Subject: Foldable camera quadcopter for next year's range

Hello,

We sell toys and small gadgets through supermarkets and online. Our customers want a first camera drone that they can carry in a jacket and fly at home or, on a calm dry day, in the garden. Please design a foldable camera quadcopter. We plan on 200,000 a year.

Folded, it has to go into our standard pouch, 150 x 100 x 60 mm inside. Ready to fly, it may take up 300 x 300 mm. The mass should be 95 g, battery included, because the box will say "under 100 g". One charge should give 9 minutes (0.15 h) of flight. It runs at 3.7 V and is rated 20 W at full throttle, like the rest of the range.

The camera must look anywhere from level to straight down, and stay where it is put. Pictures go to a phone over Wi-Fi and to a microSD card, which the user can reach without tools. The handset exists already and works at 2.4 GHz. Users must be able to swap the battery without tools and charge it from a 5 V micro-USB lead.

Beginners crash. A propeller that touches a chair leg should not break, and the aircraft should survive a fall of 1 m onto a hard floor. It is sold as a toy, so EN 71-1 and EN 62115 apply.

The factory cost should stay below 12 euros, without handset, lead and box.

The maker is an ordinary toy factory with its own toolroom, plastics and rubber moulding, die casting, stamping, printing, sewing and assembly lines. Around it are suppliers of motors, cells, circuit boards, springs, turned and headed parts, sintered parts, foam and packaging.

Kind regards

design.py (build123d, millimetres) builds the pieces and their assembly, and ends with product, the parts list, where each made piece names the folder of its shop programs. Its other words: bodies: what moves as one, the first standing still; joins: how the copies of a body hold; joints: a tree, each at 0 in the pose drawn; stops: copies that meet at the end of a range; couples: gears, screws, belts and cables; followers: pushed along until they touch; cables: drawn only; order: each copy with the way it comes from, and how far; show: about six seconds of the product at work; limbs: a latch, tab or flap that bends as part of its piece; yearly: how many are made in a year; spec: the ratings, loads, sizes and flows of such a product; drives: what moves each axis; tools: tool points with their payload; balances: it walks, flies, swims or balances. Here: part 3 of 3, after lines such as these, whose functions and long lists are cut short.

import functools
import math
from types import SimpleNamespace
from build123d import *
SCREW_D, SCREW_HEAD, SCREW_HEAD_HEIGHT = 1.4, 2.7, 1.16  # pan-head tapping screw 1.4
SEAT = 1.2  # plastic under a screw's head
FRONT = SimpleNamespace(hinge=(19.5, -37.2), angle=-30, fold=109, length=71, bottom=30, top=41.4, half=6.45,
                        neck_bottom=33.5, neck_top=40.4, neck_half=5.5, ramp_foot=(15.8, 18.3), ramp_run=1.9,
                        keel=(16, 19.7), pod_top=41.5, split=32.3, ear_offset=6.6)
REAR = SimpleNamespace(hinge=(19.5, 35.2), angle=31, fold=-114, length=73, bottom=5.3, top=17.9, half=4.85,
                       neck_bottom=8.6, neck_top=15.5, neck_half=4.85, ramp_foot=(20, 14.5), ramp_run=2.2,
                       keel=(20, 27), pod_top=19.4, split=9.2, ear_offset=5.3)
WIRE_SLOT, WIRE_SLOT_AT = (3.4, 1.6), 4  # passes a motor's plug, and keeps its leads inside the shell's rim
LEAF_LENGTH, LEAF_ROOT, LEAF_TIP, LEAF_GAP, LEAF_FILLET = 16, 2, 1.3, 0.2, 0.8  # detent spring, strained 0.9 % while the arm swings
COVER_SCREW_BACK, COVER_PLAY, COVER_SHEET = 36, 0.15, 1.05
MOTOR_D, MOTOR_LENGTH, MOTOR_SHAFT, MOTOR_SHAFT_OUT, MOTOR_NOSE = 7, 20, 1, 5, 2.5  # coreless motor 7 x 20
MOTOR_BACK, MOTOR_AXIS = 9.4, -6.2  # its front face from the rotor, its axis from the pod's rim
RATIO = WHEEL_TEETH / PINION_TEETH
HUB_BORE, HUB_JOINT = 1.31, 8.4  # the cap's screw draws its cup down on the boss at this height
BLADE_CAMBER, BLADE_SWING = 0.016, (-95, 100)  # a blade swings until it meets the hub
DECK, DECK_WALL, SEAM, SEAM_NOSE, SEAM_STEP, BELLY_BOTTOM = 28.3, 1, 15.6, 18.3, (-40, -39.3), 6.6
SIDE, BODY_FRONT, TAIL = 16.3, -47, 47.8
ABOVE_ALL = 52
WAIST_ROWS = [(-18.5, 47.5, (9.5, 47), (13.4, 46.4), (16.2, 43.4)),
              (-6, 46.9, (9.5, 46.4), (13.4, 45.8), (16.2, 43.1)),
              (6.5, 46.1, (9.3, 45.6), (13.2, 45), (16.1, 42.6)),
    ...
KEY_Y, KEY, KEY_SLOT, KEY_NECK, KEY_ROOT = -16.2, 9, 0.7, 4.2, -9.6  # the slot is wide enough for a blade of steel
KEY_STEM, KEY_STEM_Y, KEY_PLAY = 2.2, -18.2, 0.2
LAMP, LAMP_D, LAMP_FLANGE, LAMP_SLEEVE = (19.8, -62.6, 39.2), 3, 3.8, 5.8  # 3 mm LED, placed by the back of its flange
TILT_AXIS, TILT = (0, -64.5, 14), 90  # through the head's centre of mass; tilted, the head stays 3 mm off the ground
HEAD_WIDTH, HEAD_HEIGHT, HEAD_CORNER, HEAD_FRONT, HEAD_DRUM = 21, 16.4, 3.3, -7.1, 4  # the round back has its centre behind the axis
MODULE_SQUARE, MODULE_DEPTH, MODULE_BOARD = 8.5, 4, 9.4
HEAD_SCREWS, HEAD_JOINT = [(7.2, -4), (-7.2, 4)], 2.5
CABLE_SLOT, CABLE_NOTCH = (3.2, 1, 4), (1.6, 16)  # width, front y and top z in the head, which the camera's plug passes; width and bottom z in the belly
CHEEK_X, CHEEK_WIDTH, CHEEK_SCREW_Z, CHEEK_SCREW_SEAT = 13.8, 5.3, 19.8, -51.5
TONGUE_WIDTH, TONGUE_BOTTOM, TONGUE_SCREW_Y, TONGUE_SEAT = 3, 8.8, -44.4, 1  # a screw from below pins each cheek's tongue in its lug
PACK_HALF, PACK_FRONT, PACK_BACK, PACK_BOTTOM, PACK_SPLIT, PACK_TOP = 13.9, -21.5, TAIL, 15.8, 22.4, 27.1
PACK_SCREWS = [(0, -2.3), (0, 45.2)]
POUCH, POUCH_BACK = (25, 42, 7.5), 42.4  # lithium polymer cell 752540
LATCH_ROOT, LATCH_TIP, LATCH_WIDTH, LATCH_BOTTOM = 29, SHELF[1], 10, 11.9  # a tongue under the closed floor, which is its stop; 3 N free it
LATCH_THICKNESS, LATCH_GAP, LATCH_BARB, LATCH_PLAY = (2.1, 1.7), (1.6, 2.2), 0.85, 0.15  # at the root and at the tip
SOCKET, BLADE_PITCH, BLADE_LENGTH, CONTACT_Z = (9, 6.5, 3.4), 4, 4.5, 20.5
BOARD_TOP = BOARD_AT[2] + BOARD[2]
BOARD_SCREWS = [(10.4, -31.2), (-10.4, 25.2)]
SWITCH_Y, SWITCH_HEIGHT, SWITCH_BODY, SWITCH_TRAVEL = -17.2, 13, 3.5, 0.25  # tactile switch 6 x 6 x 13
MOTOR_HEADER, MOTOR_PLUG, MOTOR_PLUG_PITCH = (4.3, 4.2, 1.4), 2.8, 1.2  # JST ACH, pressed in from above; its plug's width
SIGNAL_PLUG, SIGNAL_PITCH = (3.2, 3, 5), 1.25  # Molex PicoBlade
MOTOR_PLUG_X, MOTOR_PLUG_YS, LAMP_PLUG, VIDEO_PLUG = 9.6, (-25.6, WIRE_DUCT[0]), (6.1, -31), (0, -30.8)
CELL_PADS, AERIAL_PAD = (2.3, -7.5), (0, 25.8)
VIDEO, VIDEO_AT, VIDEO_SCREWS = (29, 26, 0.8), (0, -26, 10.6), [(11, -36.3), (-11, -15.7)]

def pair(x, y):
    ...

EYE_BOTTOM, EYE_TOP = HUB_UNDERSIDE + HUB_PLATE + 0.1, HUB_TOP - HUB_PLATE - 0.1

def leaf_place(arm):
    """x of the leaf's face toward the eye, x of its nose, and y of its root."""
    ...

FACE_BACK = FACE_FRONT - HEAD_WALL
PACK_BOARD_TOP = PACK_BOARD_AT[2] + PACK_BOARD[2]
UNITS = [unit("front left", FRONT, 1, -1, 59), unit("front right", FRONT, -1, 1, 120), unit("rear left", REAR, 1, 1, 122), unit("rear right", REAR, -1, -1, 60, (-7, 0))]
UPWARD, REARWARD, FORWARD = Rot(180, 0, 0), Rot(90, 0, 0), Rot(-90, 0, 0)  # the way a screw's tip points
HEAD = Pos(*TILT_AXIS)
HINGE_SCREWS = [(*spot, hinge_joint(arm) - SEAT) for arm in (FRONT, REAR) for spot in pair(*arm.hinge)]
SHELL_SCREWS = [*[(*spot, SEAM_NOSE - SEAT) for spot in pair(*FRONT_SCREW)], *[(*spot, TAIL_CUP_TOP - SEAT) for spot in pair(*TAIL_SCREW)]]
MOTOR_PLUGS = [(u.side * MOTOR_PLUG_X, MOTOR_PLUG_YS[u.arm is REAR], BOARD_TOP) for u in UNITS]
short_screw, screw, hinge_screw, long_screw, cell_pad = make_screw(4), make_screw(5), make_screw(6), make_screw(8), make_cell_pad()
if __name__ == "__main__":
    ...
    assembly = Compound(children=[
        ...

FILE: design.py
        *[u.rotor * Pos(0, 0, HUB_JOINT + SEAT) * short_screw for u in UNITS],  # Hub screw
        *[Pos(*spot) * UPWARD * hinge_screw for spot in HINGE_SCREWS],  # Hinge screw
        *[Pos(*spot) * UPWARD * screw for spot in SHELL_SCREWS],  # Shell screw
        *[Pos(*spot, BOARD_TOP) * short_screw for spot in BOARD_SCREWS],  # Board screw
        *[Pos(*spot, VIDEO_AT[2] + VIDEO[2]) * short_screw for spot in VIDEO_SCREWS],  # Board screw
        *[Pos(*spot, PACK_SPLIT + SEAT) * screw for spot in PACK_SCREWS],  # Pack screw
        *[HEAD * Pos(x, HEAD_JOINT + SEAT, z) * FORWARD * screw for x, z in HEAD_SCREWS],  # Camera screw
        *[Pos(side * CHEEK_X, CHEEK_SCREW_SEAT, CHEEK_SCREW_Z) * REARWARD * long_screw for side in (1, -1)],  # Cheek screw
        *[Pos(*spot, TONGUE_BOTTOM - TONGUE_SEAT) * UPWARD * screw for spot in pair(CHEEK_X, TONGUE_SCREW_Y)],  # Tongue screw
    ])


# ---- The product

def at(place, *point):
    return [round(v, 3) for v in (place * Pos(*point)).position]


def toward(place, *direction):
    return [round(v, 4) for v in (place * Pos(*direction)).position - place.position]


def copies(name, *numbers):
    return [f"{name}-{n}" for n in numbers]


GREY, UP, DOWN = "#d2d2d2 plastic", [0, 0, 1], [0, 0, -1]
MOTOR = "coreless motor 7 x 20, shaft 1, 3.7 V, 48000 rpm, leads 100; two clockwise (red, blue) and two anticlockwise (white, black)"
SWITCH = "tactile switch 6 x 6 x 13, through-hole, 1.6 N"
CAMERA = "camera module 720p, 3.3 V 0.2 W, with lens and cable"
GREY_PIECES = ["Belly", "Lower shell", "Top shell", "Grille", "Front left arm", "Front right arm", "Rear left arm", "Rear right arm", "Leg cover", "Rear cover",
               "Hub", "Hub cap", "Left cheek", "Right cheek", "Camera housing", "Camera face"]


def made(material, finish, *names):
    return {name: {"folder": name.lower().replace(" ", "_"), "material": material, "finish": finish} for name in names}


pieces = {
    **made("ABS", GREY, *GREY_PIECES),
    **made("PP", GREY, "Battery tray", "Battery lid"),
    **made("PC", "#a9c8f0 plastic", "Light strip"),
    **made("PP", "#3e3e3e plastic", "Clockwise blade", "Anticlockwise blade"),
    **made("PA6", "white plastic", "Pinion"),
    **made("acetal (POM)", "white plastic", "Crown wheel"),
    **made("stainless steel 420", "stainless steel", "Rotor shaft"),
    **made("foam", "black foam", "Cell pad", "Friction washer"),
    **made("FR4", "green", "Flight board", "Battery board"),
    "Motor": {"bought": MOTOR, "material": "steel, nickel plated", "finish": "nickel", "grams": 3.51},
    "Motor shaft": {"bought": MOTOR, "material": "stainless steel", "finish": "steel", "grams": 0.18},
    "Bush": {"bought": "sintered bronze bush 1.5 x 3 x 2", "material": "sintered bronze, oil-soaked", "finish": "bronze", "grams": 0.07},
    "Lamp": {"bought": "LED 3", "finish": "clear"},
    "Camera module": {"bought": CAMERA, "material": "ABS", "finish": "black plastic", "grams": 0.7},
    "Camera lens": {"bought": CAMERA, "material": "glass", "finish": "#54469c plastic", "grams": 0.06},
    "Video module": {"bought": "Wi-Fi video module 2.4 GHz, 3.7 V 1 W, with microSD slot and plugs", "material": "FR4", "finish": "green", "grams": 2.4},
    "Power switch": {"bought": SWITCH, "material": "pa6", "finish": "black plastic", "grams": 0.25},
    "Switch button": {"bought": SWITCH, "material": "pom", "finish": "grey plastic", "grams": 0.13},
    "Motor plug": {"bought": "JST ACH connector, 2 poles, 2.5 A, header and plug", "material": "PA6", "finish": "white plastic", "grams": 0.05},
    "Lamp plug": {"bought": "Molex PicoBlade connector, 2 poles, 1 A, header and plug", "material": "PA6", "finish": "white plastic", "grams": 0.07},
    "Video plug": {"bought": "Molex PicoBlade connector, 4 poles, 1 A, header and plug", "material": "PA6", "finish": "white plastic", "grams": 0.12},
    "Contact block": {"bought": "battery blade connector, right-angle board header, 2 poles, 10 A", "material": "PA6", "finish": "black plastic", "grams": 0.6},
    "Battery socket": {"bought": "battery blade connector, board socket, 2 poles, 10 A", "material": "PA6", "finish": "black plastic", "grams": 0.4},
    "Charging socket": {"bought": "micro-USB B socket, surface mount", "material": "steel, nickel plated", "finish": "nickel", "grams": 0.3},
    "Cell": {"bought": "lithium polymer pouch cell 752540, 3.7 V, 600 mAh, 20 C, with a 10 A protection board that has its own thermistor", "material": "cell in aluminium foil", "finish": "aluminium", "grams": 15},
    **{name: {"bought": f"TAPPING {SCREW_D}x{length}"} for name, length in (("Board screw", 4), ("Hub screw", 4), ("Cover screw", 5), ("Shell screw", 5), ("Camera screw", 5),
                                                                          ("Pack screw", 5), ("Tongue screw", 5), ("Hinge screw", 6), ("Cheek screw", 8))},
}
bodies = {
    "frame": ["Belly-1"],
    "camera": ["Camera housing-1", "Camera face-1", "Camera module-1", "Camera lens-1", "Friction washer-1", *copies("Camera screw", 1, 2)],
    "battery": ["Battery tray-1", "Battery lid-1", *copies("Cell pad", 1, 2), "Cell-1", "Battery board-1", "Battery socket-1", "Charging socket-1", *copies("Pack screw", 1, 2)],
    "switch": ["Switch button-1"],
}
joins = [
    # The foam pieces stick by their own adhesive
    ["Light strip-1", "Top shell-1", "glue"], ["Lamp-1", "Grille-1", "glue"], ["Lamp-2", "Grille-1", "glue"],
    ["Friction washer-1", "Camera housing-1", "glue"], ["Camera module-1", "Camera face-1", "glue"], ["Camera lens-1", "Camera module-1", "glue"],
    ["Battery socket-1", "Battery board-1", "solder"], ["Charging socket-1", "Battery board-1", "solder"],
    *[[pad, "Cell-1", "glue"] for pad in copies("Cell pad", 1, 2)],
]
BOARD_PARTS = ["Power switch-1", "Video plug-1", *copies("Motor plug", 1, 2, 3, 4), *copies("Lamp plug", 1, 2)]
joins += [[part, "Flight board-1", "solder"] for part in [*BOARD_PARTS, "Contact block-1"]]
KEY_PRESS = round(math.degrees((SWITCH_TRAVEL + KEY_PLAY) / (KEY_ROOT - KEY_STEM_Y + KEY_STEM / 4)), 2)
KEY_REACH = KEY / 2 - KEY_SLOT + 0.05
LATCH_LIFT = round(math.degrees((LATCH_GAP[1] - 0.4) / (LATCH_TIP - LATCH_ROOT)), 1)
DETENT_SWING = 4.2
STOW_SPLAY = (4, 14)  # stowed blades point this far away from the body, in front and behind
joints = [
    {"name": "camera tilt", "type": "hinge", "on": "frame", "moves": "camera", "at": TILT_AXIS, "axis": [1, 0, 0], "range": [0, TILT], "holds_by": ["Friction washer-1", "Right cheek-1"]},
    {"name": "battery", "type": "slide", "on": "frame", "moves": "battery", "at": [0, PACK_BACK, CONTACT_Z], "axis": [0, 1, 0], "range": [0, PACK_BACK - PACK_FRONT + 1], "comes_out": True, "after": {"latch": LATCH_LIFT}},
    {"name": "switch", "type": "slide", "on": "frame", "moves": "switch", "at": [0, SWITCH_Y, BOARD_TOP + SWITCH_HEIGHT], "axis": DOWN, "range": [0, SWITCH_TRAVEL]},
]
limbs = [
    {"name": "power key", "of": "Top shell-1", "box": [[-KEY_REACH, KEY_Y - KEY_REACH, BOARD_TOP], [KEY_REACH, KEY_ROOT, ABOVE_ALL]],
     "at": [0, KEY_ROOT, WAIST_ROWS[1][1] - 0.3], "axis": [1, 0, 0], "range": [0, KEY_PRESS]},
    {"name": "latch", "of": "Battery tray-1", "box": [[-LATCH_WIDTH / 2 - 0.3, LATCH_ROOT + 0.7, LATCH_BOTTOM - LATCH_BARB - 0.2], [LATCH_WIDTH / 2 + 0.3, LATCH_TIP + 0.5, LATCH_BOTTOM + LATCH_THICKNESS[0] + 0.3]],
     "at": [0, LATCH_ROOT + 0.7, LATCH_BOTTOM + LATCH_THICKNESS[0] / 2], "axis": [1, 0, 0], "range": [0, LATCH_LIFT]},
]
followers = [{"joint": "switch", "between": ["Switch button-1", "power key"], "toward": -1}]
stops = [{"joint": "camera tilt", "at": angle, "between": ["Camera housing-1", "Left cheek-1"]} for angle in (0, TILT)]
stops += [{"joint": "battery", "at": 0, "between": ["Battery lid-1", "Lower shell-1"]}]
couples, drives, cables, arm_steps, propeller_steps, stow = [], [], [], [], [], {}

# Supply rails and what they feed
#   Cell 3.7 V, 10 A at most -> battery board with its 10 A fuse -> blade connector (10 A), soldered into the flight board; 3.4 A in hover, 5.4 A at full throttle, 8.4 A with all motors at their limit.
#   3.7 V, 4 x 2 A at most: each motor through its 28 AWG leads and JST ACH plug (2.5 A), switched on the low side by a CSD16327Q3 with a freewheel diode.
#   All four motor plugs have one pin-out: pin 1 is plus (white or red), pin 2 the switched minus (black or blue).
#   Seen on its shaft, a motor with red and blue leads turns clockwise, and one with white and black leads anticlockwise.
#   The crown wheel lies under the pinion and reverses the hand: red and blue drive the anticlockwise rotors, front right and rear left.
#   Each switch has a 20 milliohm shunt on an input of its own: the controller holds that motor to 2 A, and cuts all four once one has stayed there for 0.3 s.
#   3.7 V, 0.3 A: video module through an AO3401A and the four-core lead; the module feeds the camera through the belly's notch and the slot in the head.
#   3.7 V, 2 x 15 mA: nose lamps through their plugs, switched by an AO3400A.
#   3.7 V, 5 mA: blue lamp under the light strip, switched by an AO3400A.
#   2.8 V, 40 mA from the board's regulator: controller, radio, six-axis sensor and the barometer that holds the height.
#   The power switch carries under 0.1 mA: it starts the regulator, and the controller holds that on; a long press drops it, and the gates' resistors then cut all four motors.
#   5 V, 0.25 A from the pack's micro-USB socket charges the cell while the pack is out.
# Motors and camera are fitted with their plugs on: these pass the slots in the necks, the hips' ducts and the slot in the head.


def cable(diameter, colour, *through):
    return {"d": diameter, "finish": f"{colour} plastic", "through": [[body, [round(v, 3) for v in point], list(way)] for body, point, way in through]}


def motor_lead(u, plug_at, way, colour):
    """Along the channel, up through the slot beside the eye, and in a slack bow round the hinge to the plug."""
    arm, axis, apart, (x, y, z) = u.arm, u.arm.pod_top + MOTOR_AXIS, 0.45 * way, plug_at
    inward = toward(u.place, -1, 0, 0)
    in_arm = [((arm.length - MOTOR_BACK - MOTOR_LENGTH + 0.4, 1.4 * way, axis), inward), ((arm.length - COVER_SCREW_BACK, 2.5 * way, axis), inward),
              ((arm.keel[0] + 2, apart, arm.neck_bottom + 3), inward), ((WIRE_SLOT_AT + 4, apart, arm.neck_top - 4.8), inward), ((WIRE_SLOT_AT, apart, arm.neck_top - 0.6), UP)]
    beside, mouth, level = y + way * MOTOR_PLUG_PITCH / 2, abs(x) + MOTOR_HEADER[0] / 2, z + MOTOR_HEADER[2] / 2
    if arm is FRONT:
        in_body = [((22.6, -35, 44 + apart), (-0.3, 1, 0)), ((18.5, -28.5 + way * 0.6, 45), (-1, 0.6, 0)), ((14.6, beside, 40), DOWN), ((14.5, beside, level + 2.8), DOWN)]
    else:
        in_body = [((23, 33, 20.5 + apart), (-0.15, -1, 0.1)), ((18.8, 23 + way * 0.7, 22.6), (-0.8, -0.8, 0.4)), ((15.2, beside, DECK - 1.7), (-0.7, 0, 0.7)), ((14.2, beside, level - 1.2), UP)]
    flip = lambda v: [u.side * v[0], *v[1:]]
    in_body.append(((mouth, beside, level), (-1, 0, 0)))
    return cable(0.6, colour, *[(u.body, at(u.place, *p), w) for p, w in in_arm], *[("frame", flip(p), flip(w)) for p, w in in_body])


blade_numbers = {1: iter(range(1, 5)), -1: iter(range(1, 5))}
for n, (u, plug_at) in enumerate(zip(UNITS, MOTOR_PLUGS), 1):
    arm, rotor, motor_joint, fold = u.arm, f"{u.name} rotor", f"{u.name} motor", f"{u.name} fold"
    cover = f"Leg cover-{n}" if arm is FRONT else f"Rear cover-{n - 2}"
    housing = "Lower shell-1" if arm is FRONT else "Belly-1"
    blades = [f"{'Anticlockwise' if u.spin > 0 else 'Clockwise'} blade-{next(blade_numbers[u.spin])}" for _ in u.blades]
    bushes, screws = copies("Bush", 2 * n - 1, 2 * n), copies("Cover screw", 3 * n - 2, 3 * n - 1, 3 * n)
    outward = toward(u.place, 1, 0, 0)
    bodies[u.body] = [u.copy, cover, f"Motor-{n}", *bushes, *screws]
    bodies[rotor] = [f"Rotor shaft-{n}", f"Crown wheel-{n}", f"Hub-{n}", f"Hub cap-{n}", f"Hub screw-{n}"]
    bodies[motor_joint] = [f"Motor shaft-{n}", f"Pinion-{n}"]
    joins += [[f"Pinion-{n}", f"Motor shaft-{n}", "press"], [f"Crown wheel-{n}", f"Rotor shaft-{n}", "press"], [f"Hub-{n}", f"Rotor shaft-{n}", "press"],
              *[[bush_copy, u.copy, "press"] for bush_copy in bushes]]
    # For folding, the hub stands across the arm and both blades lie back along it
    splay = u.side * math.copysign(STOW_SPLAY[arm is REAR], arm.fold)
    across = (arm.angle if u.side > 0 else 180 - arm.angle) + 90 + splay
    turn = (across - u.heading + 90) % 180 - 90
    first = 1 if (u.heading + turn - across) % 360 < 1 else -1
    stow[u.name] = {rotor: turn * u.spin, f"{u.name} blade 1": first * 90 - u.swings[0], f"{u.name} blade 2": -first * 90 - u.swings[1]}
    joints += [
        {"name": fold, "type": "hinge", "on": "frame", "moves": u.body, "at": at(u.place, 0, 0, arm.neck_bottom), "axis": [0, 0, u.side * math.copysign(1, arm.fold)], "range": [0, abs(arm.fold)],
         "holds_by": [housing, u.copy]},
        {"name": rotor, "type": "hinge", "on": u.body, "moves": rotor, "at": at(u.pod, 0, 0, 0), "axis": [0, 0, u.spin]},
        {"name": motor_joint, "type": "hinge", "on": u.body, "moves": motor_joint, "at": at(u.motor, 0, 0, 0), "axis": outward},
    ]
    for k, (blade, place, swing) in enumerate(zip(blades, u.blades, u.swings), 1):  # the load that holds a blade out is its own spin
        bodies[f"{u.name} blade {k}"] = [blade]
        joints.append({"name": f"{u.name} blade {k}", "type": "hinge", "on": rotor, "moves": f"{u.name} blade {k}", "at": at(place, 0, 0, EYE_BOTTOM), "axis": UP,
                       "range": sorted(u.spin * end - swing for end in BLADE_SWING), "holds_by": "load"})
    face, nose, root = leaf_place(arm)
    x0, x1 = sorted((u.side * (face - LEAF_ROOT - 0.3), u.side * (nose + 0.1)))
    limbs.append({"name": f"{u.name} detent", "of": housing, "box": [[x0, root + LEAF_FILLET, arm.neck_bottom + 0.1], [x1, arm.hinge[1] + 1.8, arm.neck_top - 0.1]],
                  "at": [u.side * (face - LEAF_ROOT / 2), root + LEAF_FILLET, arm.neck_bottom], "axis": [0, 0, u.side], "range": [0, DETENT_SWING]})
    followers.append({"joint": f"{u.name} detent", "between": [f"{u.name} detent", u.copy], "toward": -1})
    stops += [{"joint": fold, "at": angle, "between": [u.copy, housing]} for angle in (0, abs(arm.fold))]
    couples.append({"follows": motor_joint, "drive": rotor, "ratio": -RATIO * u.spin, "between": [f"Pinion-{n}", f"Crown wheel-{n}"]})
    # With the cell's sag, a full cell gives 3.2 mN m at 8700 rpm and 43 g of thrust, and one at 3.5 V still 34 g; it hovers at 6700 rpm on 0.76 A. The peak is that of the 2 A limit.
    drives.append({"joint": rotor, "by": [f"Motor-{n}", f"Motor shaft-{n}"], "rated": 0.003, "peak": 0.005, "speed": 52000, "brake": False})
    plus = -u.side  # pin 1 lies toward the nose on the left headers, and toward the tail on the right ones
    cables += [motor_lead(u, plug_at, way, colour) for way, colour in zip((plus, -plus), ("red", "blue") if u.spin > 0 else ("white", "black"))]
    arm_steps.append([
        {"group": f"motor {n}", "steps": [{"put": [f"Motor-{n}", f"Motor shaft-{n}"]}, {"put": [f"Pinion-{n}"], "from": outward, "travel": 8}]},
        {"group": f"wheel {n}", "steps": [{"put": [f"Rotor shaft-{n}"]}, {"put": [f"Crown wheel-{n}"], "from": UP, "travel": 20}]},
        {"group": f"arm {n}", "steps": [
            {"put": [u.copy]}, {"put": [bushes[0]], "from": DOWN, "travel": 12}, {"put": [bushes[1]], "from": UP, "travel": 8}, {"put": [f"@motor {n}"], "from": DOWN, "travel": 15},
            {"put": [f"@wheel {n}"], "from": DOWN, "travel": 20}, {"put": [f"Hub-{n}"], "from": UP, "travel": 10},
            {"put": [cover], "from": DOWN, "travel": 12}, {"put": screws, "from": DOWN, "travel": 10}]},
        {"put": [f"@arm {n}"], "from": UP, "travel": 45}])
    propeller_steps += [{"put": names, "from": UP, "travel": 10} for names in (blades, [f"Hub cap-{n}"], [f"Hub screw-{n}"])]

# The rear arms fold first, and the legs then come to lie outside them
REAR_FOLDED = {f"{u.name} fold": abs(REAR.fold) for u in UNITS[2:]}
for u in UNITS:
    rear = u.name.replace("front", "rear")
    first = {**stow[rear], f"{rear} fold": abs(REAR.fold)} if u.arm is FRONT else {}
    next(joint for joint in joints if joint["name"] == f"{u.name} fold")["after"] = {**first, **stow[u.name]}
stowed = {joint: angle for angles in stow.values() for joint, angle in angles.items()}

FORE, AFT = (0, -1, 0), (0, 1, 0)
SIGNAL_TOP, VIDEO_TOP = BOARD_TOP + SIGNAL_PLUG[2], VIDEO_AT[2] + VIDEO[2]
for (x, y), colour in zip(pair(*CELL_PADS), ("red", "black")):
    cables.append(cable(1.3, colour, ("battery", (2 * x, POUCH_BACK - POUCH[1], PACK_SPLIT), FORE), ("battery", (1.7 * x, y + 3.5, PACK_SPLIT), FORE), ("battery", (x, y, PACK_BOARD_TOP), DOWN)))
for side in (1, -1):
    for way, colour in ((1, "red"), (-1, "black")):
        x = side * LAMP_PLUG[0]
        cables.append(cable(0.5, colour, ("frame", (side * LAMP[0] + 1.25 * way, LAMP[1] + 4, LAMP[2]), AFT), ("frame", (side * 13, -52 + 0.5 * way * side, 42), (-side, 0.6, 0.1)),
                            ("frame", (x + 0.3 * way, -37, 41.3), AFT), ("frame", (x, LAMP_PLUG[1] + way * SIGNAL_PITCH / 2, SIGNAL_TOP), DOWN)))
for k, colour in enumerate(("red", "black", "yellow", "white")):
    x = (k - 1.5) * SIGNAL_PITCH
    cables.append(cable(0.6, colour, ("frame", (x, -37, VIDEO_TOP + 3), UP), ("frame", (x, -37, SIGNAL_TOP), UP), ("frame", (x, -33.9, SIGNAL_TOP + 3.1), AFT), ("frame", (x, VIDEO_PLUG[1], SIGNAL_TOP), DOWN)))
cables += [
    cable(0.8, "black", ("frame", (9, -32.4, VIDEO_TOP + 3), UP), ("frame", (6, -35.5, 18), (-0.8, -0.6, 0)), ("frame", (3.2, -40, 17.6), (-0.4, -1, 0)), ("frame", (0, BODY_FRONT, CABLE_NOTCH[1] + 0.9), (0, -1, -0.1)),
          ("frame", (0, TILT_AXIS[1] + 6, TILT_AXIS[2] + 1), (0, -1, -0.2)), ("camera", (0, TILT_AXIS[1] - FACE_BACK + MODULE_DEPTH + 0.8, TILT_AXIS[2]), FORE)),
    cable(0.8, "grey", ("frame", (-11, -24, VIDEO_TOP), UP), ("frame", (-11, -27, 15), (0, -1, 0.5)), ("frame", (-8.5, -32, 20), (0.8, -0.3, 0.5)), ("frame", (9, -32, 24), (1, 0, 0))),  # aerial of the video module, a quarter wave long
    cable(0.6, "white", ("frame", (*AERIAL_PAD, BOARD_TOP), UP), ("frame", (0, 31, 36), AFT), ("frame", (3.5, 42, 33.5), (1, 0.3, -0.1)), ("frame", (11, 42.5, 33), (1, 0, 0))),  # aerial of the receiver
]

order = [
    {"put": ["Belly-1"]},
    {"put": ["Video module-1"], "from": UP, "travel": 20}, {"put": copies("Board screw", 3, 4), "from": UP, "travel": 20},
    {"group": "lens", "steps": [{"put": ["Camera face-1"]}, {"put": ["Camera module-1", "Camera lens-1"], "from": AFT, "travel": 15}]},
    {"group": "camera", "steps": [
        {"put": ["Camera housing-1"]}, {"put": ["@lens"], "from": FORE, "travel": 15}, {"put": copies("Camera screw", 1, 2), "from": AFT, "travel": 15},
        {"put": ["Friction washer-1"], "from": [-1, 0, 0], "travel": 6}, {"put": ["Left cheek-1"], "from": [1, 0, 0], "travel": 6}, {"put": ["Right cheek-1"], "from": [-1, 0, 0], "travel": 6}]},
    {"put": ["@camera"], "from": FORE, "travel": 35}, {"put": copies("Cheek screw", 1, 2), "from": FORE, "travel": 35},
    {"put": copies("Tongue screw", 1, 2), "from": DOWN, "travel": 10},
    *arm_steps[2], *arm_steps[3],
    {"put": ["Lower shell-1"], "from": UP, "travel": 25},
    {"put": [*copies("Hinge screw", 3, 4), *copies("Shell screw", 1, 2)], "from": DOWN, "travel": 20},
    *arm_steps[0], *arm_steps[1],
    {"group": "board", "steps": [{"put": ["Flight board-1"]}, {"put": ["Power switch-1", "Switch button-1"], "from": UP, "travel": 10}, {"put": BOARD_PARTS[1:], "from": UP, "travel": 10},
                                 {"put": ["Contact block-1"], "from": DOWN, "travel": 8}]},
    {"put": ["@board"], "from": UP, "travel": 25}, {"put": copies("Board screw", 1, 2), "from": UP, "travel": 20},
    {"group": "nose", "steps": [{"put": ["Grille-1"]}, {"put": copies("Lamp", 1, 2), "from": AFT, "travel": 10}]},
    {"put": ["@nose"], "from": UP, "travel": 15},
    {"group": "top", "steps": [{"put": ["Top shell-1"]}, {"put": ["Light strip-1"], "from": DOWN, "travel": 25}]},
    {"put": ["@top"], "from": UP, "travel": 25},
    {"put": copies("Hinge screw", 1, 2), "from": DOWN, "travel": 40}, {"put": copies("Shell screw", 3, 4), "from": DOWN, "travel": 35},
    *propeller_steps,
    {"group": "pack board", "steps": [{"put": ["Battery board-1"]}, {"put": ["Battery socket-1"], "from": UP, "travel": 8}, {"put": ["Charging socket-1"], "from": UP, "travel": 8}]},
    {"group": "cell", "steps": [{"put": ["Cell-1"]}, {"put": ["Cell pad-1"], "from": DOWN, "travel": 5}, {"put": ["Cell pad-2"], "from": UP, "travel": 5}]},
    {"group": "pack", "steps": [{"put": ["Battery tray-1"]}, *[{"put": names, "from": UP, "travel": 15} for names in (["@cell"], ["@pack board"], ["Battery lid-1"], copies("Pack screw", 1, 2))]]},
    {"put": ["@pack"], "from": AFT, "travel": 75},
]
rotors = [f"{u.name} rotor" for u in UNITS]
FRONT_FOLDED = {f"{u.name} fold": FRONT.fold for u in UNITS[:2]}
show = [
    {"move": {"power key": KEY_PRESS, "camera tilt": 60}, "seconds": 0.5},
    {"light": True, "seconds": 0.2},
    {"move": {**dict.fromkeys(rotors, 1440), "power key": 0, "camera tilt": 0}, "seconds": 2.2, "steady": True},
    {"move": {joint: angle + (1440 if joint in rotors else 0) for joint, angle in stowed.items()}, "seconds": 0.5},
    {"move": REAR_FOLDED, "seconds": 0.7},
    {"move": FRONT_FOLDED, "seconds": 0.7},
    {"move": dict.fromkeys(FRONT_FOLDED, 0), "seconds": 0.6},
    {"move": dict.fromkeys(REAR_FOLDED, 0), "seconds": 0.6},
    {"move": {joint: 1800 if joint in rotors else 0 for joint in stowed}, "seconds": 0.7},
]

product = {
    "name": "Folding camera quadcopter",
    "yearly": 200000,
    "balances": True,  # it flies; set down, it rests on its legs and rear pods, 2 degrees nose up
    "pieces": pieces, "bodies": bodies, "joins": joins, "joints": joints, "limbs": limbs, "followers": followers, "stops": stops, "couples": couples, "drives": drives,
    "tools": [{"on": "Camera face-1", "at": at(HEAD, 0, HEAD_FRONT, 0), "payload_kg": 0}],
    "cables": cables, "order": order, "show": show,
    "spec": {"grams": 95, "volts": 3.7, "watts": 20, "run_hours": 0.15},
}
